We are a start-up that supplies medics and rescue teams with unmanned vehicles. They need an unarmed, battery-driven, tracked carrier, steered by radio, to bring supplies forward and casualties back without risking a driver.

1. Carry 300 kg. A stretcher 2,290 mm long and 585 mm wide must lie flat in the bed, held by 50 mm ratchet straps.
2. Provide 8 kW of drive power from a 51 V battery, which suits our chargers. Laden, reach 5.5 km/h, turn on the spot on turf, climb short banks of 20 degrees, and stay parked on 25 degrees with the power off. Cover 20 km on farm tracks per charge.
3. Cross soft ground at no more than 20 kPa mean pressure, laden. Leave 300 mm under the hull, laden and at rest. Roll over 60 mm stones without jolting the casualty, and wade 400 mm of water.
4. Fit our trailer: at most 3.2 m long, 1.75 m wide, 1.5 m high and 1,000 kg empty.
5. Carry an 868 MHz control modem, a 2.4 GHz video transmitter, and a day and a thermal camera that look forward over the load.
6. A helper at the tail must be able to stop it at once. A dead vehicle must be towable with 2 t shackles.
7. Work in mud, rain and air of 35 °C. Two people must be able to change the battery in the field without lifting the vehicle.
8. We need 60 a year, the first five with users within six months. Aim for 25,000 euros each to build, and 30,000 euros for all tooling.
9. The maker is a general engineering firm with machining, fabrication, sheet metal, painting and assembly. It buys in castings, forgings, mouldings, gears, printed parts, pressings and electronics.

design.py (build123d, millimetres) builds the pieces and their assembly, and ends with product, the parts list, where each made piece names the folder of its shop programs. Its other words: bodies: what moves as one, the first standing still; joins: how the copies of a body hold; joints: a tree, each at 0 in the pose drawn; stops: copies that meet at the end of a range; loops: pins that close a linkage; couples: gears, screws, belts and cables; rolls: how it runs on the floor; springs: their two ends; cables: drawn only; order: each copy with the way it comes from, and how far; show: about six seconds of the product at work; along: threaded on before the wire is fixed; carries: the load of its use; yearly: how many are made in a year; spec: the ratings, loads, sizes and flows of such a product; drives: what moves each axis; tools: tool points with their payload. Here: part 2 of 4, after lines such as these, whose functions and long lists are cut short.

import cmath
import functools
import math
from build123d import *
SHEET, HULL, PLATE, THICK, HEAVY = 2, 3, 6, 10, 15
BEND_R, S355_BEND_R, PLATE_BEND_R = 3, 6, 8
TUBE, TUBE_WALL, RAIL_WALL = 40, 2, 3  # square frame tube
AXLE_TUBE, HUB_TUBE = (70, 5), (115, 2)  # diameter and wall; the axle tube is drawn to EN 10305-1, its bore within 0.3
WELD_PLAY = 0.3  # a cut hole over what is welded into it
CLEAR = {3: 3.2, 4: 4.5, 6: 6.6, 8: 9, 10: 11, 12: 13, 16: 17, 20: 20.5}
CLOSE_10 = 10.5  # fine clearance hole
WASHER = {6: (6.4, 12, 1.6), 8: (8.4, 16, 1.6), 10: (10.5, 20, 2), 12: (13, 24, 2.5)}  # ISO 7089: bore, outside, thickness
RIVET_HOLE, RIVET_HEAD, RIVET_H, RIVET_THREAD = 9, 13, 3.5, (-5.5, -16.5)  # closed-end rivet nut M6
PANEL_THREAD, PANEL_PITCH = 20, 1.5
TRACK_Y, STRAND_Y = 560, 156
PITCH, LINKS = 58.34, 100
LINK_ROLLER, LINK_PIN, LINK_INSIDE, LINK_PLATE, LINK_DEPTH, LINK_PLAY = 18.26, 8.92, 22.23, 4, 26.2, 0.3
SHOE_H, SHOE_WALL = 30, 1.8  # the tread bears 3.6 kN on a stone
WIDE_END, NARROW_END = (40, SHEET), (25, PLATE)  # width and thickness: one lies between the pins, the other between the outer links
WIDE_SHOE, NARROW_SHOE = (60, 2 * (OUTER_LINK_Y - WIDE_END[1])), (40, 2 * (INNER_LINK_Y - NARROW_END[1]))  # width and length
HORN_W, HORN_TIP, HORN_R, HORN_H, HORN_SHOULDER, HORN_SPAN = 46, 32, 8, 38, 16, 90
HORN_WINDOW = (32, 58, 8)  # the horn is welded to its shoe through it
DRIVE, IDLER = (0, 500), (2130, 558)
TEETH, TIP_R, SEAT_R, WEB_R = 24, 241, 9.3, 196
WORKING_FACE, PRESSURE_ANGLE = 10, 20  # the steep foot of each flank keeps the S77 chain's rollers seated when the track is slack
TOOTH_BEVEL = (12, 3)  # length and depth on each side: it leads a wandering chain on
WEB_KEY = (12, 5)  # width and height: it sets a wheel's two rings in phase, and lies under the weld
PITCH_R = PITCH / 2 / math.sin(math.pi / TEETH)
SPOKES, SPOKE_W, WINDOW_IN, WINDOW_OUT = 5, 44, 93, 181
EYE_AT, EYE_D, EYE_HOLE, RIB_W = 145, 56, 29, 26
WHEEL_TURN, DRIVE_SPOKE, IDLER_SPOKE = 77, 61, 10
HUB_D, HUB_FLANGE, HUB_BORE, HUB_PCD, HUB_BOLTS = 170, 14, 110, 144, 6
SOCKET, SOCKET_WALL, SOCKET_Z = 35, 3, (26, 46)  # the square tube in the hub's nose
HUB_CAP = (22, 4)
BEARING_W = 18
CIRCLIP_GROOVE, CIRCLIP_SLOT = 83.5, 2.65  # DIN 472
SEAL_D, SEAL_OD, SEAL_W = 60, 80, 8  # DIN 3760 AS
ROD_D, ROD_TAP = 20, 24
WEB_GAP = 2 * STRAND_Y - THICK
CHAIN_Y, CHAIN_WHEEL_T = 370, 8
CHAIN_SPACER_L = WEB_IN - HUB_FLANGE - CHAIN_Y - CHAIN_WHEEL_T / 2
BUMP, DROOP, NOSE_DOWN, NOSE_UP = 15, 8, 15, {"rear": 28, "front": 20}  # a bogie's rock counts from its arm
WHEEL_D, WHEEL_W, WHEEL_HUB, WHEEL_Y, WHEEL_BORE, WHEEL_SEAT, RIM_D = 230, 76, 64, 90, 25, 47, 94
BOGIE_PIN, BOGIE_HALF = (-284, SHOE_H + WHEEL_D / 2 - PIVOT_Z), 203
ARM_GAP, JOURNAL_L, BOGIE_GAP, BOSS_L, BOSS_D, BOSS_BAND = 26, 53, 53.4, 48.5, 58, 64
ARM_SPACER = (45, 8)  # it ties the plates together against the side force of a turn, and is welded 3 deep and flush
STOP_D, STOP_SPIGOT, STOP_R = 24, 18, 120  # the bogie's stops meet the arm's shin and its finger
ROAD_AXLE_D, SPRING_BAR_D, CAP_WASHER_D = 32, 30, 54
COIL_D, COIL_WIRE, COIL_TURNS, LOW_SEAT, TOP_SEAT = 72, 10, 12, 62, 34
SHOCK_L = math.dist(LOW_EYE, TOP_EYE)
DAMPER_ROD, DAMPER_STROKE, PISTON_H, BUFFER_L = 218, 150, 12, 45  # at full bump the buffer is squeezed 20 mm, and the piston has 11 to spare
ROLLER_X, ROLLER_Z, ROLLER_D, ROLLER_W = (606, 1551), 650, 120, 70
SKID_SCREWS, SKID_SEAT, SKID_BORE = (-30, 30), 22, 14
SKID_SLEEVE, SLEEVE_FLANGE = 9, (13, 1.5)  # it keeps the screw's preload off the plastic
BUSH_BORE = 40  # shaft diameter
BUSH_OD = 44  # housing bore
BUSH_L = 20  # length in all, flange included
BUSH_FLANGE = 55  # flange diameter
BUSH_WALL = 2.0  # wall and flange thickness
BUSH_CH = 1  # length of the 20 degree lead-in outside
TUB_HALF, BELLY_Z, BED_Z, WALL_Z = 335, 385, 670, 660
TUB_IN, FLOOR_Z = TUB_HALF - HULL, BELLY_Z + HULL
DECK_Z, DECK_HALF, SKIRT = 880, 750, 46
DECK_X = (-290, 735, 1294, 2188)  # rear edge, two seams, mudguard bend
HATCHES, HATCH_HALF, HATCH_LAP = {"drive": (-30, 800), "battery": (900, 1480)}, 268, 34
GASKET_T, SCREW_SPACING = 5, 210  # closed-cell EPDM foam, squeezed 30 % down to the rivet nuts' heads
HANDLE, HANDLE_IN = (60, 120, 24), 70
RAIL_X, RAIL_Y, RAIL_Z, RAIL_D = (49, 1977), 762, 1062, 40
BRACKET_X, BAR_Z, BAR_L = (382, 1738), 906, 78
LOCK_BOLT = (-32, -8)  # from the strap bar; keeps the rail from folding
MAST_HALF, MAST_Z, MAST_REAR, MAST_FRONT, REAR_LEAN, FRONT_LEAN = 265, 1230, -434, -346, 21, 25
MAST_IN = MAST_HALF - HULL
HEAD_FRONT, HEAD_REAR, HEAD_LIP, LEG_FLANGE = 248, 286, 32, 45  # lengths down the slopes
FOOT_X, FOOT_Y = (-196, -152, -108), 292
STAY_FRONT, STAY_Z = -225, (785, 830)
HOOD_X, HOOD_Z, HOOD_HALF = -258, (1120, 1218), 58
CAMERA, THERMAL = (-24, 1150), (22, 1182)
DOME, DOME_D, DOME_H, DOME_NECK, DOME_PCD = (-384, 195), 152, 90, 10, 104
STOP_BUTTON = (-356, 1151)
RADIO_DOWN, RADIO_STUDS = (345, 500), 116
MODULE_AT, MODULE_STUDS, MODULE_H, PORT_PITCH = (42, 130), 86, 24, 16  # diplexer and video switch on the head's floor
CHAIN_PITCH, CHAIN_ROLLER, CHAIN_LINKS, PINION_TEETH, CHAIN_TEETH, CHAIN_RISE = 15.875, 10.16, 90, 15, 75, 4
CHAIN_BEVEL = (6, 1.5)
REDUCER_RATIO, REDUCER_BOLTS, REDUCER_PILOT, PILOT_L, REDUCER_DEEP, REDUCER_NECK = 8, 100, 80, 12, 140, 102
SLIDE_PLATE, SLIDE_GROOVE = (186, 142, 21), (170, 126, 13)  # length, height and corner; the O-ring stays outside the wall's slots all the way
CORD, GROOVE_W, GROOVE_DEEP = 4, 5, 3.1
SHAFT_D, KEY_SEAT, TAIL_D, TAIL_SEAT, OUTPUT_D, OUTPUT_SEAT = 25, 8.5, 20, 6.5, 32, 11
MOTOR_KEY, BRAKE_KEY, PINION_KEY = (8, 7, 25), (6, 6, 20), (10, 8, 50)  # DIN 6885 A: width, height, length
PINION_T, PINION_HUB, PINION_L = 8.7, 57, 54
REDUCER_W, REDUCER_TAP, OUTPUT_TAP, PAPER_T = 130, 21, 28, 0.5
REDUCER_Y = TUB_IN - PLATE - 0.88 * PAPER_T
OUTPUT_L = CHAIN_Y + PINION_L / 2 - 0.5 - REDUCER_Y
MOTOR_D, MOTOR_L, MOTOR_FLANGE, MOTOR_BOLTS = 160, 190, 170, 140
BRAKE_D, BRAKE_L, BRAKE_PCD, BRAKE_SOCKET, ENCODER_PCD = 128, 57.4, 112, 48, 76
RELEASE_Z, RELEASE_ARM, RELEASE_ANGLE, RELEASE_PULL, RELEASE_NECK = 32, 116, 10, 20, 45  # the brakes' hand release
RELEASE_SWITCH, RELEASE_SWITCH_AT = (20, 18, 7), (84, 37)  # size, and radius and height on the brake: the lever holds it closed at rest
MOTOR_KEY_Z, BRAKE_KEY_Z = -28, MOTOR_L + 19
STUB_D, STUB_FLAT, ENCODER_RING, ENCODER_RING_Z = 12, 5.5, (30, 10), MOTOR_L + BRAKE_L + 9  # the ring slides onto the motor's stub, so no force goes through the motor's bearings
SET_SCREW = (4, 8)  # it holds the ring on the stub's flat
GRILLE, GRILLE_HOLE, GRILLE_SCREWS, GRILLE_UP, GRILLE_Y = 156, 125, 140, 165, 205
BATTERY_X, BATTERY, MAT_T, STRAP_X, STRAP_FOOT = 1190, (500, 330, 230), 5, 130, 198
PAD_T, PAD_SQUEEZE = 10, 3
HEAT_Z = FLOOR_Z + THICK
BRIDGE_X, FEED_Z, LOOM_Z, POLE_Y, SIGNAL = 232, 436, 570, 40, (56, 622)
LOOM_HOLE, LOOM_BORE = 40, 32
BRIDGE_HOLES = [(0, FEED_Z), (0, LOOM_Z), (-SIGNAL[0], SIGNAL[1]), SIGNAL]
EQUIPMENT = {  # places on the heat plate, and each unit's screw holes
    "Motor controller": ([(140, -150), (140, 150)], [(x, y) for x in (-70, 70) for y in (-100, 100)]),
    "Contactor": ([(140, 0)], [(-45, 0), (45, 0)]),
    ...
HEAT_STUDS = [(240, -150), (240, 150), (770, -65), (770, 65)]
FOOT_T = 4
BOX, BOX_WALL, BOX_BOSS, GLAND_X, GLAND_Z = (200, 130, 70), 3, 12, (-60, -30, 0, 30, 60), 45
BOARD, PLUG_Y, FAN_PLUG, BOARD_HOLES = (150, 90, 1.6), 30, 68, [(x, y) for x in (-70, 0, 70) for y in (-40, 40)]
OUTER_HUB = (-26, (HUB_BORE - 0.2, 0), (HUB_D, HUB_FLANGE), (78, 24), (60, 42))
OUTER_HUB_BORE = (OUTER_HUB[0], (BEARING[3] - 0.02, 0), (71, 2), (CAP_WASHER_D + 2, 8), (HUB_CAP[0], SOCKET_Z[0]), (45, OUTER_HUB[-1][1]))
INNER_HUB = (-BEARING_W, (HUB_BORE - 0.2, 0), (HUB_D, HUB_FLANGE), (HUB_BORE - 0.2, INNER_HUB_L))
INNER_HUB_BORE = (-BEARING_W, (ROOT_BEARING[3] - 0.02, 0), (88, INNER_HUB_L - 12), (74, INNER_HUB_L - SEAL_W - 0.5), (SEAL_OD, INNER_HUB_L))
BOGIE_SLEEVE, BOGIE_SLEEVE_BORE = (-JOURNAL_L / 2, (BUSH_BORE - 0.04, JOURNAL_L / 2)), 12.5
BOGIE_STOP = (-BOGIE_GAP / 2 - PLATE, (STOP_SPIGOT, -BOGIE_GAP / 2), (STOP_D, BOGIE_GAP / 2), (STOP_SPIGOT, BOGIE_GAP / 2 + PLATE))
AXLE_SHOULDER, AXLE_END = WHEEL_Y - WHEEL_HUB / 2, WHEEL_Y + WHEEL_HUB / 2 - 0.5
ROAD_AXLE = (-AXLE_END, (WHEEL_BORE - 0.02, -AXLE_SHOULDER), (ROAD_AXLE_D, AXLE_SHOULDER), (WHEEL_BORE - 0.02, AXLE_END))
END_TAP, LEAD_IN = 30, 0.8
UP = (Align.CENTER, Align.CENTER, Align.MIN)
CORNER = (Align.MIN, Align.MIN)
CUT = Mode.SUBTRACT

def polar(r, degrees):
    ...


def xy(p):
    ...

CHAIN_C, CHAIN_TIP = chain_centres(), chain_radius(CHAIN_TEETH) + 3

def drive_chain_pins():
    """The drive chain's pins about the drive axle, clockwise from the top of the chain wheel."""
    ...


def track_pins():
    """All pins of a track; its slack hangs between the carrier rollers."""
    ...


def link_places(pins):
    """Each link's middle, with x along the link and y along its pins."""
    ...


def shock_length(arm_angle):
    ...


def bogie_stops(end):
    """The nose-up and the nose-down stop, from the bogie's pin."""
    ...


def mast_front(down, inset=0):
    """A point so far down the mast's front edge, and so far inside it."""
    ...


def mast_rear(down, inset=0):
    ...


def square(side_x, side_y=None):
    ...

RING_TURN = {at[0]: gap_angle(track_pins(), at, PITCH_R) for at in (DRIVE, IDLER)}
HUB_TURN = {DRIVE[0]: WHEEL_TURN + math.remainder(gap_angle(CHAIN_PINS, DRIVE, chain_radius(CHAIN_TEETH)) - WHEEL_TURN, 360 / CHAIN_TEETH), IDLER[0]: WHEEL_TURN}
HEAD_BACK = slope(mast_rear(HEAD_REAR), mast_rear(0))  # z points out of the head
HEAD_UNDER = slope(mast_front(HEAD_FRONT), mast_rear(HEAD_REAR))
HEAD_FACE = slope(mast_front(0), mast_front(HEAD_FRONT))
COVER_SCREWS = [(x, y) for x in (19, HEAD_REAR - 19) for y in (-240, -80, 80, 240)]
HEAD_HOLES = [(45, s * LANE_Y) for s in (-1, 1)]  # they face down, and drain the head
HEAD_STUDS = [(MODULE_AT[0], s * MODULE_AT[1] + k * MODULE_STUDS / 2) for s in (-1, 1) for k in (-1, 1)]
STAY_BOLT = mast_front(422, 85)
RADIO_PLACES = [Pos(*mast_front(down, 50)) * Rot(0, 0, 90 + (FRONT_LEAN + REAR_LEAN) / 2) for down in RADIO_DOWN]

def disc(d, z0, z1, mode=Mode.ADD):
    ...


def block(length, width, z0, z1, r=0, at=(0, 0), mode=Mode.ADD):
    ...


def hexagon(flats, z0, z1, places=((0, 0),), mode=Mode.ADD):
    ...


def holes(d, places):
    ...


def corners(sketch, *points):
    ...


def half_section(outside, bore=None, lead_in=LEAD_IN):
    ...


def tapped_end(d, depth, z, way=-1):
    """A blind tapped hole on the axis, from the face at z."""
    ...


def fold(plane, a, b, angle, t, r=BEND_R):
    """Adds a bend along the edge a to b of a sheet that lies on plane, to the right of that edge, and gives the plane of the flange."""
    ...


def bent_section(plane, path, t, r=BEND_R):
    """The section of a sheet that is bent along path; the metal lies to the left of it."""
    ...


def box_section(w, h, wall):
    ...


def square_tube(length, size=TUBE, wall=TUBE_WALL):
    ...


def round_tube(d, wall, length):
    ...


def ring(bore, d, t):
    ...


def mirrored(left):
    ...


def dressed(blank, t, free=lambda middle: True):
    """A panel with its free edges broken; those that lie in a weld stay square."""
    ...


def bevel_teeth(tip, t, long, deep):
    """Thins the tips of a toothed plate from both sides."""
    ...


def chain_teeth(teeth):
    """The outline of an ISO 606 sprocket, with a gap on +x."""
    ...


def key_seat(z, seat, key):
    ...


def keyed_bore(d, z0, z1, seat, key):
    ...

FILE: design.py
def make_arm_spacer():
    return round_tube(*ARM_SPACER, ARM_GAP + 2 * PLATE)


def bogie_plate(end):
    half = [(150, -76), (BOGIE_HALF + 34, -36), (BOGIE_HALF + 34, 28), (75, 52)]
    with BuildPart() as plate:
        with BuildSketch() as outline:
            Polygon(*half, *[(-x, z) for x, z in half[::-1]], align=None)
            fillet(outline.vertices(), 20)
            holes(12.3, [(0, 0)])
            holes(ROAD_AXLE_D + WELD_PLAY, [(-BOGIE_HALF, 0), (BOGIE_HALF, 0)])
            holes(STOP_SPIGOT + WELD_PLAY, bogie_stops(end))
        extrude(amount=PLATE)
    return plate.part


def make_bogie_plate():
    return bogie_plate("rear")


def make_front_bogie_plate():
    return bogie_plate("front")


def make_bogie_stop():  # its shoulders set the gap between the plates
    with BuildPart() as stop:
        revolve(half_section(BOGIE_STOP), Axis.Z)
    return stop.part


def make_bogie_sleeve():
    with BuildPart() as sleeve:
        revolve(half_section(BOGIE_SLEEVE), Axis.Z)
        Hole(BOGIE_SLEEVE_BORE / 2)
    return sleeve.part


def make_road_axle():
    with BuildPart() as axle:
        revolve(half_section(ROAD_AXLE), Axis.Z)
        for way in (-1, 1):
            tapped_end(10, ROD_TAP, -way * AXLE_END, way)
    return axle.part


def make_cap_washer():
    return ring(CLEAR[12], CAP_WASHER_D, PLATE)


# ================================================================ Toothed wheels
def toothed_blank():
    tip = polar(TIP_R, 180 / TEETH - 0.7)
    flare = PRESSURE_ANGLE + 180 / TEETH
    flank = PITCH_R + polar(SEAT_R, 90 + flare)
    shoulder = flank + polar(WORKING_FACE, flare)
    with BuildLine() as gap:
        Polyline(xy(tip.conjugate()), xy(shoulder.conjugate()), xy(flank.conjugate()))
        ThreePointArc(xy(flank.conjugate()), (PITCH_R - SEAT_R, 0), xy(flank))
        Polyline(xy(flank), xy(shoulder), xy(tip), xy(tip.conjugate() * polar(1, 360 / TEETH)))
    with BuildPart() as toothed:
        with BuildSketch():
            make_face([edge.rotate(Axis.Z, 360 * k / TEETH) for k in range(TEETH) for edge in gap.edges()])
            Circle(WEB_R + WELD_PLAY / 2, mode=CUT)
            with PolarLocations(WEB_R, 1, 180 / TEETH):
                RectangleRounded(2 * WEB_KEY[1] + WELD_PLAY, WEB_KEY[0] + WELD_PLAY, 2, mode=CUT)
        extrude(amount=THICK)
    return toothed.part


def make_toothed_ring():
    with BuildPart() as toothed:
        add(toothed_blank())
        bevel_teeth(TIP_R, THICK, *TOOTH_BEVEL)
    return toothed.part


def web(wheel, spoke_angle, eyes):
    with BuildSketch() as windows:
        Circle(WINDOW_OUT)
        Circle(WINDOW_IN, mode=CUT)
        with PolarLocations(EYE_AT, SPOKES, spoke_angle):
            Rectangle(WEB_R, SPOKE_W, mode=CUT)
        if eyes:
            with PolarLocations(EYE_AT, SPOKES, spoke_angle + 180 / SPOKES):
                Rectangle(WEB_R, RIB_W, mode=CUT)
                Circle(EYE_D / 2, mode=CUT)
        fillet(windows.vertices(), 4 if eyes else 16)
    with BuildPart() as plate:
        with BuildSketch():
            Circle(WEB_R)
            with PolarLocations(WEB_R, 1, RING_TURN[wheel[0]] - HUB_TURN[wheel[0]] + 180 / TEETH):
                RectangleRounded(2 * WEB_KEY[1], WEB_KEY[0], 2)
            Circle(HUB_BORE / 2, mode=CUT)
            add(windows.sketch, mode=CUT)
            with PolarLocations(HUB_PCD / 2, HUB_BOLTS):
                Circle(CLOSE_10 / 2, mode=CUT)
            if eyes:
                with PolarLocations(EYE_AT, SPOKES, spoke_angle + 180 / SPOKES):
                    Circle(EYE_HOLE / 2, mode=CUT)
        extrude(amount=PLATE)
    return plate.part


def make_drive_web():
    return web(DRIVE, DRIVE_SPOKE, eyes=True)


def make_idler_web():
    return web(IDLER, IDLER_SPOKE, eyes=False)


def make_outer_hub():
    with BuildPart() as hub:
        revolve(half_section(OUTER_HUB, OUTER_HUB_BORE), Axis.Z)
        with PolarLocations(HUB_PCD / 2, HUB_BOLTS):
            Hole(CLOSE_10 / 2)
        disc(CIRCLIP_GROOVE, -BEARING_W - CIRCLIP_SLOT, -BEARING_W, CUT)
    return hub.part


def make_hub_socket():
    return square_tube(SOCKET_Z[1] - SOCKET_Z[0], SOCKET, SOCKET_WALL)


def make_inner_hub():
    with BuildPart() as hub:
        revolve(half_section(INNER_HUB, INNER_HUB_BORE), Axis.Z)
        with PolarLocations(HUB_PCD / 2, HUB_BOLTS):
            Hole(CLOSE_10 / 2)
    return hub.part


def tapped_rod(length):
    with BuildPart() as rod:
        revolve(half_section((0, (ROD_D, length))), Axis.Z)
        tapped_end(10, ROD_TAP, 0, 1)
        tapped_end(10, ROD_TAP, length)
    return rod.part


def make_hub_tube():  # it drives the outer disc: MIG welded all round to both webs, on a mandrel that holds their bolt holes in line
    return round_tube(*HUB_TUBE, WEB_GAP)


def make_chain_spacer():
    return ring(CLOSE_10, ROD_D, CHAIN_SPACER_L)


def chain_wheel_blank():
    with BuildPart() as wheel:
        extrude(chain_teeth(CHAIN_TEETH), CHAIN_WHEEL_T)
        Hole(HUB_BORE / 2)
        with PolarLocations(HUB_PCD / 2, HUB_BOLTS):
            Hole(CLOSE_10 / 2)
        with PolarLocations(126, 8):
            Hole(38)
    return wheel.part


def make_chain_wheel():
    with BuildPart() as wheel:
        add(chain_wheel_blank())
        bevel_teeth(CHAIN_TIP, CHAIN_WHEEL_T, *CHAIN_BEVEL)
    return wheel.part


# ================================================================ Track
def track_shoe(wide, long):
    with BuildPart() as shoe:
        extrude(box_section(wide, SHOE_H, SHOE_WALL), long)
    return shoe.part


def shoe_end(wide, t):
    with BuildPart() as plate:
        block(wide, SHOE_H, 0, t)
    return plate.part


def make_track_shoe():
    return track_shoe(*WIDE_SHOE)


def make_narrow_shoe():
    return track_shoe(*NARROW_SHOE)


def make_wide_end_plate():
    return shoe_end(*WIDE_END)


def make_narrow_end_plate():
    return shoe_end(*NARROW_END)


def make_guide_horn():
    half, shoulder = HORN_SPAN / 2, HORN_SHOULDER
    with BuildPart() as horn:
        extrude(bent_section(Plane.YZ, [(-half, HORN_H), (-half, 0), (half, 0), (half, HORN_H)], HULL, S355_BEND_R), HORN_W / 2, both=True)
        with BuildSketch(Plane.XZ) as outline:
            Polygon((-HORN_W / 2, 0), (HORN_W / 2, 0), (HORN_W / 2, shoulder), (HORN_TIP / 2, HORN_H), (-HORN_TIP / 2, HORN_H), (-HORN_W / 2, shoulder), align=None)
            fillet(outline.vertices().group_by(Axis.Y)[-1], HORN_R)
        extrude(amount=half, both=True, mode=Mode.INTERSECT)
        with BuildSketch():
            RectangleRounded(*HORN_WINDOW)
        extrude(amount=HULL, mode=CUT)
    return horn.part


# ================================================================ Rails
def make_rail():
    return round_tube(RAIL_D, TUBE_WALL, RAIL_X[1] - RAIL_X[0])


def make_rail_upright():
    high = RAIL_Z - BAR_Z
    with BuildPart() as upright:
        with BuildSketch():
            with Locations((0, high / 2)):
                SlotCenterToCenter(high, 38, rotation=90)
            with Locations((0, high)):
                Circle(RAIL_D / 2 + PLATE)
            SlotCenterPoint((LOCK_BOLT[0] / 2, LOCK_BOLT[1] / 2), LOCK_BOLT, 26)
            holes(RAIL_D + WELD_PLAY, [(0, high)])
            holes(CLOSE_10, [(0, 0)])
            holes(CLEAR[8], [LOCK_BOLT])
        extrude(amount=PLATE)
    return upright.part


def make_rail_foot():
    y, z = RAIL_Y - DECK_HALF, BAR_Z - DECK_Z
    crown = [(y + 22, z - 14), (y + 22, z + 22), (y - 18, z + 22)]
    with BuildPart() as foot:
        with BuildSketch() as outline:
            Polygon((-60, 0), (0, 0), (0, -SKIRT), (8, -SKIRT), *crown, (-60, 8), align=None)
            fillet(corners(outline, *crown), 20)
            holes(CLOSE_10, [(y, z)])
            holes(CLEAR[8], [(y + LOCK_BOLT[0], z + LOCK_BOLT[1])])
        extrude(amount=PLATE)
    return foot.part


def make_strap_bar():
    return tapped_rod(BAR_L)


# ================================================================ Mast
def mast_leg(fitted):
    inset, flat, relief = BEND_R + HULL, LEG_FLANGE - BEND_R - HULL, HULL
    drop = MAST_Z - BED_Z - RIVET_H - inset
    front_end = (drop - inset * math.sin(math.radians(FRONT_LEAN))) / math.cos(math.radians(FRONT_LEAN))
    rear_end = (drop + inset * math.sin(math.radians(REAR_LEAN))) / math.cos(math.radians(REAR_LEAN))
    toe, heel = mast_front(front_end, inset), mast_rear(rear_end, inset)
    flanges = [(mast_front(HEAD_FRONT + relief, inset), mast_front(front_end - LEG_FLANGE, inset)), (mast_rear(rear_end - LEG_FLANGE, inset), mast_rear(HEAD_REAR + relief, inset))]
    with BuildPart() as leg:
        with BuildSketch(Plane.XZ):
            Polygon(mast_rear(0), mast_rear(HEAD_REAR), mast_rear(HEAD_REAR, inset), heel, toe, mast_front(HEAD_FRONT, inset), mast_front(HEAD_FRONT), mast_front(0), align=None)
            holes(CLEAR[8], [STAY_BOLT])
            if fitted:
                holes(22.3, [STOP_BUTTON])  # IEC 60947-5-1 panel hole
                holes(4, [place * Pos(k * RADIO_STUDS / 2, 0) for place in RADIO_PLACES for k in (-1, 1)])
        extrude(amount=HULL)
        for a, b in flanges:
            with BuildSketch(fold(Plane.XZ, a, b, 90, HULL)):
                Rectangle(math.dist(a, b), flat, align=CORNER)
            extrude(amount=HULL)
        with BuildSketch(fold(Plane.XZ, toe, heel, -90, HULL)):
            Rectangle(toe[0] - heel[0], flat, align=CORNER)
            holes(CLEAR[6], [(toe[0] - x, FOOT_Y - MAST_HALF - BEND_R) for x in FOOT_X])
        extrude(amount=HULL)
    return leg.part


def make_left_mast_leg():
    return dressed(mast_leg(fitted=True), HULL)


def make_right_mast_leg():
    return mirrored(dressed(mast_leg(fitted=False), HULL))


def make_mast_head():
    path = [mast_rear(HEAD_REAR - HEAD_LIP), mast_rear(HEAD_REAR), mast_front(HEAD_FRONT), mast_front(0), mast_rear(0), mast_rear(HEAD_LIP)]
    with BuildPart() as head:
        extrude(bent_section(Plane.XZ, path, SHEET), MAST_IN, both=True)
        for plane, d, places in ((HEAD_BACK, RIVET_HOLE, COVER_SCREWS), (HEAD_UNDER, HEAD_RUBBER_HOLE, HEAD_HOLES), (HEAD_UNDER, 4, HEAD_STUDS),
                                 (Plane.XY.offset(MAST_Z), CLEAR[PANEL_THREAD], [DOME])):
            with BuildSketch(plane):
                with Locations(*places):
                    Circle(d / 2)
            extrude(amount=-SHEET, mode=CUT)
        with BuildSketch(HEAD_FACE):
            with Locations((68, 0)):
                RectangleRounded(92, 2 * HOOD_HALF - 16, 6)  # behind the camera hood
        extrude(amount=-SHEET, mode=CUT)
    return head.part


def head_lid(t, frame=False):
    with BuildPart() as lid:
        with BuildSketch():
            with Locations((HEAD_REAR / 2, 0)):
                RectangleRounded(HEAD_REAR - 12, 2 * MAST_HALF, 3)
                if frame:
                    RectangleRounded(HEAD_REAR - 2 * HEAD_LIP, 2 * MAST_HALF - 30, 10, mode=CUT)
            holes(RIVET_HEAD + 1 if frame else CLEAR[6], COVER_SCREWS)
        extrude(amount=t)
    return lid.part


def make_mast_cover():
    return dressed(head_lid(SHEET), SHEET)


def make_cover_gasket():
    return head_lid(GASKET_T, frame=True)


def make_left_mast_stay():
    y = MAST_HALF + WASHER[8][2]
    with BuildPart() as stay:
        extrude(bent_section(Plane.YZ.offset(DECK_X[0]), [(y, STAY_Z[1]), (y, STAY_Z[0]), (TUB_IN, STAY_Z[0])], HULL), STAY_FRONT - DECK_X[0], dir=(1, 0, 0))
        with Locations((STAY_BOLT[0], y, STAY_BOLT[1])):
            Cylinder(CLEAR[8] / 2, 2 * HULL, rotation=(90, 0, 0), mode=CUT)
    return stay.part


def make_right_mast_stay():
    return mirrored(make_left_mast_stay())


def make_camera_hood():
    inset = BEND_R + SHEET
    y, z0, z1 = HOOD_HALF - inset, HOOD_Z[0] + inset, HOOD_Z[1] - inset

    def reach(z):
        return HOOD_X - inset - MAST_FRONT - (MAST_Z - z) * math.tan(math.radians(FRONT_LEAN))

    walls = [((-y, z1), (y, z1), HOOD_Z[1] - SHEET, HOOD_Z[1] - SHEET), ((y, z1), (y, z0), z1, z0), ((y, z0), (-y, z0), HOOD_Z[0], HOOD_Z[0]), ((-y, z0), (-y, z1), z0, z1)]
    with BuildPart() as hood:
        with BuildSketch():
            with Locations((-y, z0)):
                Rectangle(2 * y, z1 - z0, align=CORNER)
            holes(CLEAR[PANEL_THREAD], [CAMERA, THERMAL])
        extrude(amount=SHEET)
        for a, b, at_a, at_b in walls:
            with BuildSketch(fold(Plane.XY, a, b, -90, SHEET)):
                Polygon((0, 0), (math.dist(a, b), 0), (math.dist(a, b), reach(at_b)), (0, reach(at_a)), align=None)
            extrude(amount=SHEET)
    return hood.part


def make_antenna_dome():
    r, wall = DOME_D / 2, 3
    with BuildPart() as dome:
        with BuildSketch(Plane.XZ):
            with BuildLine():
                Spline((r, 4), (46, 22), (28, 48), (24, DOME_H - 24), tangents=((-1, 0.4), (0, 1)))
                RadiusArc((24, DOME_H - 24), (0, DOME_H), -24)
                Polyline((0, DOME_H), (0, DOME_H - wall))
                RadiusArc((0, DOME_H - wall), (24 - wall, DOME_H - 24), 24 - wall)
                Spline((24 - wall, DOME_H - 24), (25, 47), (44, 19), (r - 6, 3), tangents=((0, -1), (1, -0.4)))
                Polyline((r - 6, 3), (r - 6, 0), (r, 0), (r, 4))
            make_face()
        revolve(axis=Axis.Z)
        with PolarLocations(DOME_PCD / 2, 2):
            Cylinder(4.5, 14, align=UP)  # screw bosses
            Cylinder(1.2, 11, align=UP, mode=CUT)
    return dome.part


def make_ground_plane():
    with BuildPart() as plate:
        with BuildSketch():
            Circle(DOME_D / 2)
            Circle(CLEAR[PANEL_THREAD] / 2, mode=CUT)
            with PolarLocations(DOME_PCD / 2, 2):
                Circle(CLEAR[3] / 2, mode=CUT)
        extrude(amount=SHEET)
    return plate.part


def make_dome_neck():
    return ring(CLEAR[PANEL_THREAD], 60, DOME_NECK)


# ================================================================ Equipment mounts
def equipment_screws(names=EQUIPMENT):
    return [(x + dx, y + dy) for name in names for x, y in EQUIPMENT[name][0] for dx, dy in EQUIPMENT[name][1]]


def make_heat_plate():  # bedded on the belly in thermal paste
    half = [(45, HATCH_HALF - 4), (252, HATCH_HALF - 4), (252, 85), (790, 85)]
    with BuildPart() as plate:
        with BuildSketch() as outline:
            Polygon(*[(x, -y) for x, y in half], *half[::-1], align=None)
            fillet(outline.vertices(), 12)
            holes(6, equipment_screws())
            holes(WELD_STUD_FLANGE + 1, HEAT_STUDS)
        extrude(amount=THICK)
    return plate.part


def make_cable_bridge():
    with BuildPart() as bridge:
        extrude(bent_section(Plane.XZ, [(0, SIGNAL[1] + 30 - HEAT_Z), (0, 0), (30, 0)], HULL), 85, both=True)
        with Locations(*EQUIPMENT["Cable bridge"][1]):
            disc(CLEAR[6], 0, HULL, CUT)
        with Locations(*[(0, y, z - HEAT_Z) for y, z in BRIDGE_HOLES]):
            Cylinder(LOOM_HOLE / 2, 2 * HULL, rotation=(0, 90, 0), mode=CUT)
    return bridge.part


def make_reducer_gasket():
    with BuildPart() as gasket:
        with BuildSketch():
            RectangleRounded(REDUCER_W, REDUCER_W, 10)
            holes(REDUCER_PILOT + 1, [(0, 0)])
            holes(CLEAR[10], square(REDUCER_BOLTS))
        extrude(amount=PAPER_T)
    return gasket.part


def slide_blank():
    with BuildPart() as plate:
        with BuildSketch():
            RectangleRounded(*SLIDE_PLATE)
            holes(REDUCER_PILOT + WELD_PLAY, [(0, 0)])
            holes(CLEAR[10], square(REDUCER_BOLTS))
        extrude(amount=PLATE)
    return plate.part


def make_reducer_slide():  # slides with the reducer, and keeps the wall's slots shut
    long, high, r = SLIDE_GROOVE
    with BuildPart() as plate:
        add(slide_blank())
        with BuildSketch(Plane.XY.offset(PLATE)):
            RectangleRounded(long + GROOVE_W, high + GROOVE_W, r + GROOVE_W / 2)
            RectangleRounded(long - GROOVE_W, high - GROOVE_W, r - GROOVE_W / 2, mode=CUT)
        extrude(amount=-GROOVE_DEEP, mode=CUT)
    return plate.part


def make_battery_tray():
    x, y = BATTERY[0] / 2 + 1 - BEND_R, BATTERY[1] / 2 + 1 - BEND_R
    rim = [(-x, y), (x, y), (x, -y), (-x, -y)]
    with BuildPart() as tray:
        Box(2 * x, 2 * y, SHEET, align=UP)
        block(2 * x - 120, 2 * y - 120, 0, SHEET, 20, mode=CUT)
        for a, b in zip(rim, rim[1:] + rim[:1]):
            with BuildSketch(fold(Plane.XY, a, b, 90, SHEET)):
                Rectangle(math.dist(a, b), 25, align=CORNER)
            extrude(amount=SHEET)
    return tray.part


def make_battery_mat():
    with BuildPart() as mat:
        block(BATTERY[0] - 8, BATTERY[1] - 8, 0, MAT_T, 10)
    return mat.part


def make_battery_pad():
    with BuildPart() as pad:
        block(40, BATTERY[1] - 30, 0, PAD_T, 5)
    return pad.part


def make_battery_strap():
    y, top = BATTERY[1] / 2 + 5, SHEET + MAT_T + BATTERY[2] + PAD_T - PAD_SQUEEZE - THICK
    path = [(-STRAP_FOOT - 14, 0), (-y, 0), (-y, top), (y, top), (y, 0), (STRAP_FOOT + 14, 0)]
    with BuildPart() as strap:
        extrude(bent_section(Plane.YZ, path, HULL), 20, both=True)
        with Locations((0, -STRAP_FOOT), (0, STRAP_FOOT)):
            disc(CLEAR[6], 0, HULL, CUT)
    return strap.part


def make_strap_block():
    with BuildPart() as pad:
        block(44, 44, 0, THICK, 5)
        Hole(6 / 2)
    return pad.part


def make_control_board():
    with BuildPart() as board:
        with BuildSketch():
            Rectangle(*BOARD[:2])
            holes(CLEAR[3], BOARD_HOLES)
        extrude(amount=BOARD[2])
    return board.part

# ================================================================ Bought: chains
def link_plate(pitch, depth, waist, y0, t):
    with BuildSketch(Plane.XZ.offset(-y0 - t)) as plate:
        SlotCenterToCenter(pitch, depth)
        holes(pitch, [(0, k * (waist + pitch) / 2) for k in (-1, 1)])
    extrude(plate.sketch, t)


def chain_link(outer, pitch, depth, inside, t, roller, pin, heads=0):
    """One link along x. heads: the side on which its pins have heads."""
    y = inside / 2 + outer * (t + LINK_PLAY)
    ends = [(-pitch / 2, 0, 0), (pitch / 2, 0, 0)]
    with BuildPart() as link:
        for y0 in (y, -y - t):
            link_plate(pitch, depth, 0.76 * depth, y0, t)
        with Locations(*ends):
            Cylinder((pin if outer else roller) / 2, 2 * (y + t + outer), rotation=(90, 0, 0))
            if not outer:
                Cylinder(pin / 2 + 0.04, 4 * inside, rotation=(90, 0, 0), mode=CUT)
        if heads and outer:
            with Locations(*[(x, heads * (y + t + 3.5), 0) for x, _, _ in ends]):
                Cylinder(8, 7, rotation=(90, 0, 0))
    return link.part.solid()


def make_track_chain():
    links = {(outer, s): chain_link(outer, PITCH, LINK_DEPTH, LINK_INSIDE, LINK_PLATE, LINK_ROLLER, LINK_PIN, s) for outer in (0, 1) for s in (-1, 1)}
    return Part(Compound([links[k % 2, s].moved(place * Pos(0, s * STRAND_Y, 0)) for k, place in enumerate(link_places(track_pins())) for s in (-1, 1)]).wrapped)


def make_drive_chain():
    links = [chain_link(outer, CHAIN_PITCH, 15, 9.53, 2.2, CHAIN_ROLLER, 5.3) for outer in (0, 1)]
    return Part(Compound([links[k % 2].moved(place) for k, place in enumerate(link_places(drive_chain_pins()))]).wrapped)


def make_pinion():
    with BuildPart() as pinion:
        extrude(chain_teeth(PINION_TEETH), PINION_T / 2, both=True)
        Cylinder(PINION_HUB / 2, PINION_L)
        keyed_bore(OUTPUT_D, -PINION_L / 2, PINION_L / 2, OUTPUT_SEAT, PINION_KEY)
    return pinion.part


def make_key(width, height, length):
    with BuildPart() as key:
        with BuildSketch():
            SlotOverall(length, width)
        extrude(amount=height)
        chamfer(key.faces().sort_by(Axis.Z)[0].edges() + key.faces().sort_by(Axis.Z)[-1].edges(), 0.4)
    return key.part


# ================================================================ Bought: wheels, bearings and spring units
def make_tyre():
    r, half, bead = WHEEL_D / 2, WHEEL_W / 2, RIM_D / 2
    with BuildPart() as tyre:
        with BuildSketch(Plane.XZ) as section:
            with BuildLine():
                Polyline((bead + 7, 31), (bead, 31), (bead, -31), (bead + 7, -31))
                for k in (-1, 1):
                    ThreePointArc((bead + 7, k * 31), (85, k * half), (r, k * 31))
                Line((r, -31), (r, 31))
            make_face()
            fillet(section.vertices().group_by(Axis.X)[-1], 9)
            with Locations((r, 0)), GridLocations(0, 12, 1, 4):
                Rectangle(4, 2, mode=CUT)  # tread grooves
        revolve(axis=Axis.Z)
    return tyre.part


def make_road_wheel():
    bead, hub = RIM_D / 2, WHEEL_SEAT / 2
    half = [(hub, WHEEL_HUB / 2 - 1), (hub + 2.5, WHEEL_HUB / 2 - 1), (hub + 2.5, 14), (bead - 4, 14), (bead - 2, 33.5), (bead + 7, 33.5), (bead + 7, 31), (bead, 31)]
    with BuildPart() as rim:
        with BuildSketch(Plane.XZ):
            Polygon(*half, *[(r, -z) for r, z in half[::-1]], align=None)
        revolve(axis=Axis.Z)
        hexagon(11, -21, 21, [xy(polar(35, 45 + 90 * k)) for k in range(4)])  # the bolts that join its halves
        bearing_land(WHEEL_SEAT, WHEEL_HUB - 2)
    return rim.part


def wheel_bearings(bore, seat, length, wide):
    """Two sealed bearings and the spacer between their inner rings."""
    with BuildPart() as pair:
        Cylinder(bore / 2 + 3.5, length)
        for k in (-1, 1):
            with Locations((0, 0, k * (wide / 2 - 6))):
                Cylinder(seat / 2 - 0.03, 12)
        Hole(bore / 2)
    return pair.part


def bearing_land(seat, wide):
    """The shoulder between a wheel's two bearings."""
    Cylinder(seat / 2 + 1, wide - 24.2)
    Cylinder(seat / 2 - 2, wide, mode=CUT)


def make_carrier_roller():
    with BuildPart() as roller:
        Cylinder(ROLLER_D / 2, ROLLER_W)
        fillet(roller.edges().filter_by(GeomType.CIRCLE), 6)
        with PolarLocations(36, 6):
            Hole(11)
        Hole(32 / 2)
        bearing_land(32, ROLLER_W)
    return roller.part


def make_bearing_inner(bore, inner_d, seal_d, _):
    with BuildPart() as inner:
        disc(inner_d, 0, BEARING_W)
        disc(seal_d - 7, 5, BEARING_W - 5)  # the row of balls
        Hole(bore / 2)
    return inner.part


def make_bearing_outer(_, inner_d, seal_d, outside):
    with BuildPart() as outer:
        disc(outside, 0, BEARING_W)
        disc(inner_d + 0.1, 0, BEARING_W, CUT)
        disc(seal_d - 6.9, 4.95, BEARING_W - 4.95, CUT)
        for z in (0, BEARING_W - 1):
            disc(seal_d, z, z + 1, CUT)  # the seals lie a little deep
    return outer.part


CIRCLIP_T = 2.5  # ring thickness
CIRCLIP_LUG = 8.5  # height of the lugs, across the ring
CIRCLIP_B = 7  # ring's width opposite the gap
CIRCLIP_HOLE = 3  # plier holes
CIRCLIP_GAP = 10.0  # gap between the lugs, fitted


def make_circlip_ring():
    outer = CIRCLIP_GROOVE / 2  # it presses on the groove's floor
    reach, across = outer - CIRCLIP_LUG + CIRCLIP_HOLE, CIRCLIP_GAP / 2 + CIRCLIP_HOLE  # a plier hole from the middle of the ring, and of the gap
    turn = math.asin(across / reach)
    with BuildPart() as ring:
        with BuildSketch() as flat:
            Circle(outer + CIRCLIP_B)
            with Locations((0, -0.2 * CIRCLIP_B)):
                Circle(outer - 0.8 * CIRCLIP_B, mode=Mode.SUBTRACT)  # off centre: the ring thins towards its lugs
            with Locations(Location((0, 0, 0), (0, 0, math.degrees(turn)))):
                with Locations((-CIRCLIP_GAP / 4, -outer)):
                    Rectangle(2 * CIRCLIP_HOLE + CIRCLIP_GAP / 2, 2 * CIRCLIP_LUG)
            mirror(about=Plane.YZ)
            Circle(outer, mode=Mode.INTERSECT)
            Rectangle(CIRCLIP_GAP, 2 * outer, align=(Align.CENTER, Align.MAX), mode=Mode.SUBTRACT)
            fillet(flat.vertices(), 0.2 * CIRCLIP_B)
            with Locations(*[(side * across, -reach * math.cos(turn)) for side in (-1, 1)]):
                Circle(CIRCLIP_HOLE / 2, mode=Mode.SUBTRACT)  # for the pliers
        extrude(amount=CIRCLIP_T)
    return ring.part


def make_hub_cap():
    with BuildPart() as cap:
        disc(HUB_CAP[0], -HUB_CAP[1], 0)
        chamfer(cap.edges().sort_by(Axis.Z)[0], 0.5)
        disc(HUB_CAP[0] - 4, -HUB_CAP[1], -1.5, CUT)
    return cap.part


GREASE_NIPPLE_D = 6  # thread, major diameter
GREASE_NIPPLE_DEEP = 5.5  # length of the thread
GREASE_NIPPLE_AF = 7  # hexagon, across flats
GREASE_NIPPLE_BODY = 3  # height of the hexagon
GREASE_NIPPLE_HEAD = 6.5  # diameter of the head's bead, which the coupler grips


def make_grease_nipple():
    bead = GREASE_NIPPLE_HEAD / 2
    with BuildPart() as nipple:
        disc(GREASE_NIPPLE_D, -GREASE_NIPPLE_DEEP, 0)
        chamfer(nipple.edges().group_by(Axis.Z)[0], 0.6)
        with BuildSketch():
            RegularPolygon(GREASE_NIPPLE_AF / 2, 6, major_radius=False, rotation=30)
        extrude(amount=GREASE_NIPPLE_BODY)
        with BuildSketch(Plane.XZ):
            with Locations((0, GREASE_NIPPLE_BODY)):
                Polygon((0, 0), (3, 0), (2.45, 1.4), (2.45, 2.8), (bead, 3.8), (bead, 4.9), (1.6, 7.5), (0, 7.5), align=None)
        revolve(axis=Axis.Z)
        with Locations((0, 0, GREASE_NIPPLE_BODY + 7.5)):
            Cylinder(1, 1, mode=CUT)
            with Locations((0, 0, -0.9)):
                Sphere(0.9)  # the ball that closes it
        disc(2.5, -GREASE_NIPPLE_DEEP, GREASE_NIPPLE_BODY, CUT)
    return nipple.part


def make_bush_bush():
    lead = BUSH_CH * math.tan(math.radians(20))
    with BuildPart() as bush:
        with Locations((0, 0, BUSH_WALL - BUSH_L)):
            Cylinder(BUSH_OD / 2, BUSH_L, align=(Align.CENTER, Align.CENTER, Align.MIN))
        chamfer(bush.edges().filter_by(GeomType.CIRCLE).sort_by(Axis.Z)[0], BUSH_CH, lead, reference=bush.faces().filter_by(GeomType.CYLINDER)[0])
        Cylinder(BUSH_FLANGE / 2, BUSH_WALL, align=(Align.CENTER, Align.CENTER, Align.MIN))
        Cylinder(BUSH_BORE / 2, 3 * BUSH_L, mode=Mode.SUBTRACT)
        fillet(bush.edges().filter_by(GeomType.CIRCLE).group_by(Axis.Z)[-1].sort_by(SortBy.RADIUS)[0], 0.9 * BUSH_WALL)  # the bend
        with Locations((0, -BUSH_FLANGE / 2, 0)):
            Box(0.1 + 0.008 * BUSH_OD, BUSH_FLANGE, 3 * BUSH_L, mode=Mode.SUBTRACT)  # the joint
    return bush.part


def make_shaft_seal():
    r, big = SEAL_D / 2, SEAL_OD / 2
    with BuildPart() as seal:
        with BuildSketch(Plane.XZ):
            Polygon((r, 0.4), (r + 2, 0), (big, 0), (big, SEAL_W), (big - 3, SEAL_W), (big - 3, 2.2), (r + 2.6, 2.2), (r + 2.6, 7.5), (r, 6), (r + 1.5, 2), (r, 1), align=None)
        revolve(axis=Axis.Z)
    return seal.part


def shock_eye():
    Cylinder(15, 20, rotation=(90, 0, 0))
    Cylinder(10, ARM_GAP - 0.4, rotation=(90, 0, 0))
    Cylinder(6.05, ARM_GAP, rotation=(90, 0, 0), mode=CUT)


def make_damper():
    high = shock_length(-DROOP) - DAMPER_ROD + PISTON_H
    low = high - PISTON_H - DAMPER_STROKE
    with BuildPart() as damper:
        with BuildSketch(Plane.XZ):
            Polygon((0, 10), (10, 10), (10, 32), (20, 38), (COIL_D / 2, LOW_SEAT - 10), (COIL_D / 2, LOW_SEAT), (20, LOW_SEAT), (20, high + 8), (7.05, high + 8),
                    (7.05, high), (16.05, high), (16.05, low), (0, low), align=None)
        revolve(axis=Axis.Z)
        shock_eye()
    return damper.part


def make_damper_rod():
    with BuildPart() as rod:
        with BuildSketch(Plane.XZ):
            Polygon((0, -10), (10, -10), (10, -24), (COIL_D / 2 - 6, -26), (COIL_D / 2 - 2, -TOP_SEAT), (7, -TOP_SEAT),
                    (7, PISTON_H - DAMPER_ROD), (16, PISTON_H - DAMPER_ROD), (16, -DAMPER_ROD), (0, -DAMPER_ROD), align=None)
        revolve(axis=Axis.Z)
        shock_eye()
    return rod.part


def make_bump_rubber():
    with BuildPart() as buffer:
        with BuildSketch(Plane.XZ):
            Polygon((7, 0), (7, -BUFFER_L), (16, -BUFFER_L), (19, 0), align=None)
        revolve(axis=Axis.Z)
    return buffer.part


def make_coil_spring():
    long, r = SHOCK_L - LOW_SEAT - TOP_SEAT, (COIL_D - COIL_WIRE) / 2
    with BuildPart() as spring:
        with BuildLine():
            path = Helix((long - COIL_WIRE) / COIL_TURNS, long - COIL_WIRE, r, center=(0, 0, COIL_WIRE / 2))
        with BuildSketch(Plane(path @ 0, z_dir=path % 0)):
            Circle(COIL_WIRE / 2)
        sweep(is_frenet=True)
    return spring.part


# ================================================================ Bought: drive
def make_reducer():
    inlet = Plane((REDUCER_NECK, 0, -REDUCER_DEEP), x_dir=(0, 1, 0), z_dir=(1, 0, 0))
    with BuildPart() as housing:
        block(REDUCER_W, REDUCER_W, -24, 0, 10)
        disc(REDUCER_PILOT, 0, PILOT_L)
        disc(120, 65 - REDUCER_DEEP, -24)
        block(REDUCER_W, REDUCER_W, -REDUCER_DEEP - 65, 65 - REDUCER_DEEP, 12)
        with BuildSketch(inlet):
            RectangleRounded(MOTOR_FLANGE, MOTOR_FLANGE, 14)
            holes(10, square(MOTOR_BOLTS))
        extrude(amount=-18)
        with Locations(inlet.location):
            disc(110, 60 - REDUCER_NECK, -18)
            for d, z0, z1 in ((110, -4, 0), (34, -8, -4), (45.1, -56.1, -7.9), (24.1, -REDUCER_NECK - 21, -56)):
                disc(d, z0, z1, CUT)
        disc(OUTPUT_D + 0.1, -REDUCER_DEEP, PILOT_L, CUT)
        disc(90.1, -60.1, -29.9, CUT)
        with Locations(*square(REDUCER_BOLTS)):
            disc(10, -REDUCER_TAP, 0, CUT)
    return housing.part


def make_reducer_output():
    with BuildPart() as shaft:
        disc(OUTPUT_D, 13 - REDUCER_DEEP, OUTPUT_L)
        disc(90, -60, -30)  # planet carrier
        disc(40, PILOT_L + 0.5, CHAIN_Y - PINION_L / 2 - REDUCER_Y)
        key_seat(CHAIN_Y - REDUCER_Y, OUTPUT_SEAT, PINION_KEY)
        disc(12, OUTPUT_L - OUTPUT_TAP, OUTPUT_L, CUT)
    return shaft.part


def make_reducer_input():
    with BuildPart() as shaft:
        disc(45, -56, -8)
        disc(24, -REDUCER_NECK - 20, -56)
        keyed_bore(SHAFT_D, -48, -8, KEY_SEAT, MOTOR_KEY)
    return shaft.part


def make_slide_seal():
    with BuildPart() as seal:
        with BuildSketch(mode=Mode.PRIVATE) as groove:
            RectangleRounded(*SLIDE_GROOVE)
        with BuildSketch(Plane.XZ):
            with Locations((SLIDE_GROOVE[0] / 2, 0)):
                Circle(CORD / 2)
        sweep(path=groove.sketch.wire())
    return seal.part


def make_motor_stator():
    with BuildPart() as stator:
        with BuildSketch():
            RectangleRounded(MOTOR_FLANGE, MOTOR_FLANGE, 14)
            holes(CLEAR[10], square(MOTOR_BOLTS))
        extrude(amount=14)
        disc(109.95, -3.5, 0)
        disc(MOTOR_D, 14, MOTOR_L)
        with BuildSketch(Plane.XY.offset(30)):
            with PolarLocations(MOTOR_D / 2, 18):
                Rectangle(16, 12)
        extrude(amount=MOTOR_L - 56, mode=CUT)  # cooling fins
        block(46, 76, 50, 120, 5, at=(MOTOR_D / 2, 0))  # terminal box
        disc(SHAFT_D + 0.1, -4, MOTOR_L, CUT)
        disc(91, 29.9, MOTOR_L - 29.9, CUT)
        with PolarLocations(BRAKE_PCD / 2, 3, 60):
            disc(6, MOTOR_L - 20, MOTOR_L, CUT)
    return stator.part


def make_motor_rotor():
    with BuildPart() as rotor:
        disc(SHAFT_D, -46, MOTOR_L + 8)
        disc(90, 30, MOTOR_L - 30)
        disc(TAIL_D, MOTOR_L + 8, MOTOR_L + 32)
        disc(STUB_D - 0.02, MOTOR_L + 32, ENCODER_RING_Z + ENCODER_RING[1] / 2)
        chamfer(rotor.edges().sort_by(Axis.Z)[-1], LEAD_IN)
        with Locations((STUB_FLAT + STUB_D / 2, 0, ENCODER_RING_Z)):
            Box(STUB_D, STUB_D, ENCODER_RING[1], mode=CUT)
        key_seat(MOTOR_KEY_Z, KEY_SEAT, MOTOR_KEY)
        key_seat(BRAKE_KEY_Z, TAIL_SEAT, BRAKE_KEY)
    return rotor.part


def make_brake():
    with BuildPart() as brake:
        disc(BRAKE_D, 0, 9)
        disc(BRAKE_D, 18.2, BRAKE_L)
        with PolarLocations(BRAKE_PCD / 2, 3, 60):
            disc(10, 9, 18.2)
            disc(6.4, 0, BRAKE_L, CUT)
        with BuildSketch():
            SlotCenterPoint((RELEASE_ARM - 30, 0), (RELEASE_ARM, 0), 24)  # holds the release cable's sheath
            holes(6, [(RELEASE_ARM, 0)])
        extrude(amount=4)
        disc(36, 0, BRAKE_L, CUT)
        with PolarLocations(ENCODER_PCD / 2, 2, 90):
            disc(4, BRAKE_L - 10, BRAKE_L, CUT)
        with Locations(*[(0, k * BRAKE_D / 2, RELEASE_Z) for k in (-1, 1)]):
            Cylinder(4.05, 20.2, rotation=(90, 0, 0), mode=CUT)
        block(14, 18, BRAKE_SOCKET - 7, BRAKE_SOCKET + 7, 2, at=(BRAKE_D / 2 + 3, 0))
        with Locations((RELEASE_SWITCH_AT[0], 0, RELEASE_SWITCH_AT[1])):
            Box(*RELEASE_SWITCH, align=UP)
            disc(4, -2, 0)  # plunger
    return brake.part


def make_release_lever():  # its pins draw the armature off the disc inside the brake
    r = BRAKE_D / 2
    with BuildPart() as lever:
        with BuildSketch():
            Circle(r + 12)
            with Locations((-8, 0)):
                Rectangle(BRAKE_D, 2 * BRAKE_D, align=(Align.MAX, Align.CENTER), mode=CUT)
            SlotCenterPoint((RELEASE_ARM - 30, 0), (RELEASE_ARM, 0), 16)
            Circle(r + 2, mode=CUT)
        extrude(amount=3, both=True)
        with Locations((0, -r), (0, r)):
            Cylinder(4, 20, rotation=(90, 0, 0))
    return lever.part


def make_release_body():
    with BuildPart() as body:
        disc(PANEL_THREAD, -RELEASE_NECK, 0)
        disc(32, 0, 6)
        disc(10.1, -30, 6, CUT)
        disc(14.1, -30, RELEASE_PULL - 26, CUT)
    return body.part


def make_release_handle():  # a quarter turn locks it when pulled
    with BuildPart() as handle:
        disc(14, -30, -26)
        disc(10, -26, 30)
        block(16, 70, 30, 44, 7)
    return handle.part


def make_brake_disc():
    with BuildPart() as rotor:
        disc(96, 9.1, 18.1)
        disc(34, 9.1, 29)
        keyed_bore(TAIL_D, 9, 29, TAIL_SEAT, BRAKE_KEY)
    return rotor.part


def make_encoder_ring():
    with BuildPart() as magnet:
        Cylinder(ENCODER_RING[0] / 2, ENCODER_RING[1])
        Hole(STUB_D / 2)
        with Locations(Rot(0, 90, 0)):
            disc(SET_SCREW[0], 0, ENCODER_RING[0], CUT)
    return magnet.part


def make_encoder():
    with BuildPart() as reader:
        with BuildSketch():
            SlotCenterToCenter(ENCODER_PCD, 14, rotation=90)
            holes(CLEAR[4], [(0, -ENCODER_PCD / 2), (0, ENCODER_PCD / 2)])
        extrude(amount=FOOT_T)
        disc(58, 0, 26)
        disc(32, 0, 16, CUT)
        block(14, 14, 6, 20, 2, at=(33, 0))  # socket
    return reader.part


# ================================================================ Bought: cooling and fittings of the tub
FAN_S = 120  # side of the square frame
FAN_T = 38  # depth of the frame
FAN_P = 105  # pitch of the four screw holes
FAN_HOLE = 4.3  # screw hole
FAN_FL = 5  # thickness of each of the two flanges
FAN_BORE = 115.6  # air duct's inner diameter
FAN_HUB = 54  # rotor hub's diameter
FAN_BLADES = 5  # blades
FAN_ARMS = 4  # struts that hold the motor
FAN_ARM = 4.5  # depth of the struts
FAN_WIRE = 1.6  # lead's outer diameter


def make_fan_frame():
    with BuildPart() as frame:
        with BuildSketch(Plane.XY, Plane.XY.offset(FAN_T - FAN_FL)):
            RectangleRounded(FAN_S, FAN_S, (FAN_S - FAN_P) * 0.42)
        extrude(amount=FAN_FL)
        with Locations((0, 0, FAN_T / 2)):
            Cylinder(FAN_S / 2 - 0.2, FAN_T)
            Cylinder(FAN_BORE / 2, FAN_T, mode=Mode.SUBTRACT)
        with Locations((0, 0, FAN_ARM / 2)):
            Cylinder(FAN_HUB / 2, FAN_ARM)  # motor's base, with the circuit board inside
        reach = (FAN_BORE + 1 - FAN_HUB) / 2 + 1
        for k in range(FAN_ARMS):
            with Locations(Location((0, 0, 0), (0, 0, 360 / FAN_ARMS * k - 90)) * Location((FAN_HUB / 2 - 1 + reach / 2, 0, FAN_ARM / 2))):
                Box(reach, 2 * FAN_WIRE + 1.4, FAN_ARM)
        with Locations(*[(x, y, FAN_T / 2) for x in (-FAN_P / 2, FAN_P / 2) for y in (-FAN_P / 2, FAN_P / 2)]):
            Cylinder(FAN_HOLE / 2, FAN_T, mode=Mode.SUBTRACT)
        with Locations((0, -FAN_HUB / 2 + 1 - FAN_S / 2, FAN_WIRE / 2)):
            Box(2 * FAN_WIRE + 0.1, FAN_S, FAN_WIRE + 0.1, mode=Mode.SUBTRACT)  # the leads' channel, out through the flange
    return frame.part


def make_fan_rotor():
    low, high = FAN_ARM + 0.4, FAN_T - 0.5
    tall, tip = high - low - 0.8, FAN_BORE / 2 - 0.012 * FAN_S - 0.1
    with BuildPart() as blade:
        for r, lean in ((FAN_HUB / 2 - 0.6, 48), (tip + 2, 28)):
            c, s = math.cos(math.radians(lean)), math.sin(math.radians(lean))
            half = tall / s / 2 * 0.94
            with BuildSketch(Plane((r, 0, (low + high) / 2), (0, c, s), (1, 0, 0))):
                with BuildLine():
                    ThreePointArc((-half, 0), (0, half * 0.14 + 0.5 + FAN_S / 150), (half, 0))
                    ThreePointArc((half, 0), (0, half * 0.14), (-half, 0))
                make_face()
        loft()
        with Locations((0, 0, (low + high) / 2)):
            Cylinder(tip, high - low, mode=Mode.INTERSECT)
    with BuildPart() as rotor:
        with Locations((0, 0, (low + high) / 2)):
            Cylinder(FAN_HUB / 2, high - low)
        fillet(rotor.edges().group_by(Axis.Z)[-1], FAN_HUB * 0.04)
        for k in range(FAN_BLADES):
            add(blade.part.rotate(Axis.Z, 360 / FAN_BLADES * k))
    return rotor.part


def make_air_grille():  # drawn without its filter mat
    inside = GRILLE_HOLE - 5
    with BuildPart() as grille:
        with BuildSketch():
            RectangleRounded(GRILLE, GRILLE, 8)
            holes(CLEAR[4], square(GRILLE_SCREWS))
        extrude(amount=FOOT_T)
        block(GRILLE_HOLE - 1, GRILLE_HOLE - 1, -18, 0, 6)
        block(inside, inside, -18, FOOT_T, 4, mode=CUT)
        with Locations((0, 0, -3)), GridLocations(14, 0, 8, 1):
            Box(16, inside + 2, 1.5, rotation=(0, 45, 0))  # louvres, which shed water outward
    return grille.part


def make_hatch_handle():
    wide, long, deep = HANDLE
    with BuildPart() as handle:
        block(wide + 16, long + 16, 0, 1.5, 18)
        block(wide, long, -deep, 0, 10)
        block(wide - 3, long - 3, 1.5 - deep, 0, 8.5, mode=CUT)
        block(wide - 21, long - 3, 0, 1.5, 8.5, at=(-9, 0), mode=CUT)  # leaves a lip for the fingers
    return handle.part


DRAIN_L = 14  # length under the collar
DRAIN_COLLAR = (25, 4)  # collar diameter and thickness
DRAIN_SOCKET = (10, 7.5)  # hexagon socket, across flats and depth
DRAIN_UNDERCUT = 1.5 * PANEL_PITCH  # where the thread runs out
DRAIN_RING = (20.2, 24, 1.5)  # DIN 7603: bore, outside, thickness


def make_drain_plug():
    with BuildPart() as plug:
        disc(PANEL_THREAD, -DRAIN_L, -DRAIN_UNDERCUT)
        chamfer(plug.edges().group_by(Axis.Z)[0], 0.7 * PANEL_PITCH)
        disc(PANEL_THREAD - 1.6 * PANEL_PITCH, -DRAIN_UNDERCUT, 0)
        disc(DRAIN_COLLAR[0], 0, DRAIN_COLLAR[1])
        chamfer(plug.edges().group_by(Axis.Z)[-1], 0.5)
        hexagon(DRAIN_SOCKET[0], DRAIN_COLLAR[1] - DRAIN_SOCKET[1], DRAIN_COLLAR[1], mode=CUT)
    return plug.part


def make_skid_sleeve():
    with BuildPart() as sleeve:
        disc(SKID_SLEEVE, -SKID_SEAT, 0)
        chamfer(sleeve.edges().group_by(Axis.Z)[0], 0.4)
        disc(SLEEVE_FLANGE[0], 0, SLEEVE_FLANGE[1])
        Hole(CLEAR[6] / 2)
    return sleeve.part


def make_rail_plug():
    bore = RAIL_D - 2 * TUBE_WALL
    with BuildPart() as plug:
        disc(RAIL_D, 0, 5)
        fillet(plug.edges().sort_by(Axis.Z)[-1], 2)
        disc(bore - 2.4, -13, 0)
        for k in range(1, 5):
            disc(bore, -2.8 * k, 0.9 - 2.8 * k)  # ribs
        disc(bore - 5.6, -13, 0, CUT)
    return plug.part


# ================================================================ Bought: electrics
CONTROLLER_H, CONTROLLER_STUDS = 62, [(-55, -25), (-55, 25), (55, -40), (55, 0), (55, 40)]  # supply, then phases
CONTACTOR_H, FUSE_H, POLE, STUD_H = 70, 30, 18, 14
BATTERY_POLES = [(-215, -POLE_Y), (-215, POLE_Y)]


def unit_foot(name, length, width):
    with BuildSketch() as foot:
        RectangleRounded(length, width, 5)
        holes(CLEAR[6], EQUIPMENT[name][1])
    extrude(foot.sketch, FOOT_T)


def terminals(places, z):
    hexagon(14, z, z + 8, places)
    with Locations(*places):
        disc(8, z + 8, z + STUD_H)


def make_battery():
    with BuildPart() as battery:
        block(*BATTERY[:2], 0, BATTERY[2], 12)
        block(70, 160, BATTERY[2] - 70, BATTERY[2], at=(35 - BATTERY[0] / 2, 0), mode=CUT)
        terminals(BATTERY_POLES, BATTERY[2] - 70)
        for k in (-1, 1):
            block(110, 30, BATTERY[2] - 55, BATTERY[2] - 25, 5, at=(0, k * BATTERY[1] / 2), mode=CUT)  # grips
    return battery.part


def make_motor_controller():
    with BuildPart() as controller:
        unit_foot("Motor controller", 170, 220)
        block(166, 176, FOOT_T, CONTROLLER_H, 10)
        terminals(CONTROLLER_STUDS, CONTROLLER_H)
        block(24, 70, CONTROLLER_H, CONTROLLER_H + STUD_H, 3)  # keyed signal socket
    return controller.part


def make_contactor():
    with BuildPart() as contactor:
        unit_foot("Contactor", 108, 40)
        disc(66, 0, CONTACTOR_H)
        terminals([(-POLE, 0), (POLE, 0)], CONTACTOR_H)
    return contactor.part


def make_converter():
    with BuildPart() as converter:
        unit_foot("Converter", 74, 142)
        block(74, 100, FOOT_T, 36, 3)
        with Locations((0, 0, 36)), GridLocations(10, 0, 6, 1):
            Box(5, 100, 12, mode=CUT)
    return converter.part


def make_main_fuse():
    with BuildPart() as holder:
        unit_foot("Main fuse", 40, 88)
        block(100, 44, 0, FUSE_H, 5)
        terminals([(-2 * POLE, 0), (2 * POLE, 0)], FUSE_H)
    return holder.part


def make_control_fuse():
    with BuildPart() as holder:
        unit_foot("Control fuse", 20, 74)
        block(24, 44, 0, 34, 3)
    return holder.part


LID_SCREWS = square(BOX[0] - 14, BOX[1] - 14)


def make_electronics_box():
    with BuildPart() as box:
        unit_foot("Electronics box", BOX[0] + 44, BOX[1] - 16)
        block(*BOX[:2], 0, BOX[2], 7)
        block(BOX[0] - 2 * BOX_WALL, BOX[1] - 2 * BOX_WALL, FOOT_T, BOX[2], 4, mode=CUT)
        with Locations(*LID_SCREWS):
            disc(12, FOOT_T, BOX[2])
            disc(4, BOX[2] - 12, BOX[2], CUT)
        with Locations(*BOARD_HOLES):
            disc(7, FOOT_T, BOX_BOSS)
            disc(3, FOOT_T, BOX_BOSS, CUT)
        with Locations(*[Pos(x, s * BOX[1] / 2, GLAND_Z) * Rot(-90 * s, 0, 0) for x in GLAND_X for s in (-1, 1)], Pos(BOX[0] / 2, 0, GLAND_Z) * Rot(0, 90, 0)):
            disc(19, 0, 16)  # cable glands
            disc(8, -BOX_WALL, 16, CUT)
    return box.part


def make_box_lid():
    with BuildPart() as lid:
        with BuildSketch():
            RectangleRounded(*BOX[:2], 7)
            holes(CLEAR[4], LID_SCREWS)
        extrude(amount=FOOT_T)
    return lid.part


NECK_L, SOCKET_H = 16, 20


def make_camera():
    with BuildPart() as camera:
        disc(PANEL_THREAD, -NECK_L, 0)
        disc(38, 0, 16)
        disc(32, 16, 52)
        disc(26, 48, 52, CUT)
    return camera.part


def make_thermal_camera():
    with BuildPart() as camera:
        disc(44, 0, 20)
        fillet(camera.edges().sort_by(Axis.Z)[-1], 12)
        disc(PANEL_THREAD, -NECK_L, 0)
        disc(16, 18, 20, CUT)
    return camera.part


def make_antenna():
    with BuildPart() as antenna:
        disc(24, 8, 72)
        fillet(antenna.edges().sort_by(Axis.Z)[-1], 8)
        disc(40, 0, 8)
        disc(PANEL_THREAD, -NECK_L - DOME_NECK, 0)
    return antenna.part


def make_radio():
    with BuildPart() as radio:
        with BuildSketch():
            RectangleRounded(RADIO_STUDS + 14, 30, 4)
            holes(CLEAR[4], [(-RADIO_STUDS / 2, 0), (RADIO_STUDS / 2, 0)])
        extrude(amount=2)
        block(96, 62, 0, 16, 4)
        with Locations((0, 0, 16)), GridLocations(0, 10, 1, 5):
            Box(80, 4, 4, mode=CUT)
    return radio.part


def head_module(ports):
    with BuildPart() as module:
        with BuildSketch():
            RectangleRounded(MODULE_STUDS + 14, 24, 4)
            holes(CLEAR[4], [(-MODULE_STUDS / 2, 0), (MODULE_STUDS / 2, 0)])
        extrude(amount=2)
        block(68, 40, 0, 16, 4)
        with GridLocations(PORT_PITCH, 0, ports, 1):
            disc(9, 16, MODULE_H)  # sockets
    return module.part


def make_isolator():
    with BuildPart() as switch:
        block(60, 70, -40, 0, 8)
        disc(PANEL_THREAD, 0, NECK_L)
        disc(10.1, -10, NECK_L, CUT)
        with Locations((0, -POLE), (0, POLE)):
            disc(10, -40 - STUD_H, -40)
    return switch.part


def make_isolator_key():
    with BuildPart() as key:
        disc(10, -10, NECK_L + 2)
        block(17, 8, NECK_L + 2, NECK_L + 24, 3)
    return key.part


def panel_fitting(high):
    with BuildPart() as fitting:
        disc(PANEL_THREAD, -NECK_L, 0)
        disc(32, 0, 4)
        disc(27, 4, high)
    return fitting.part
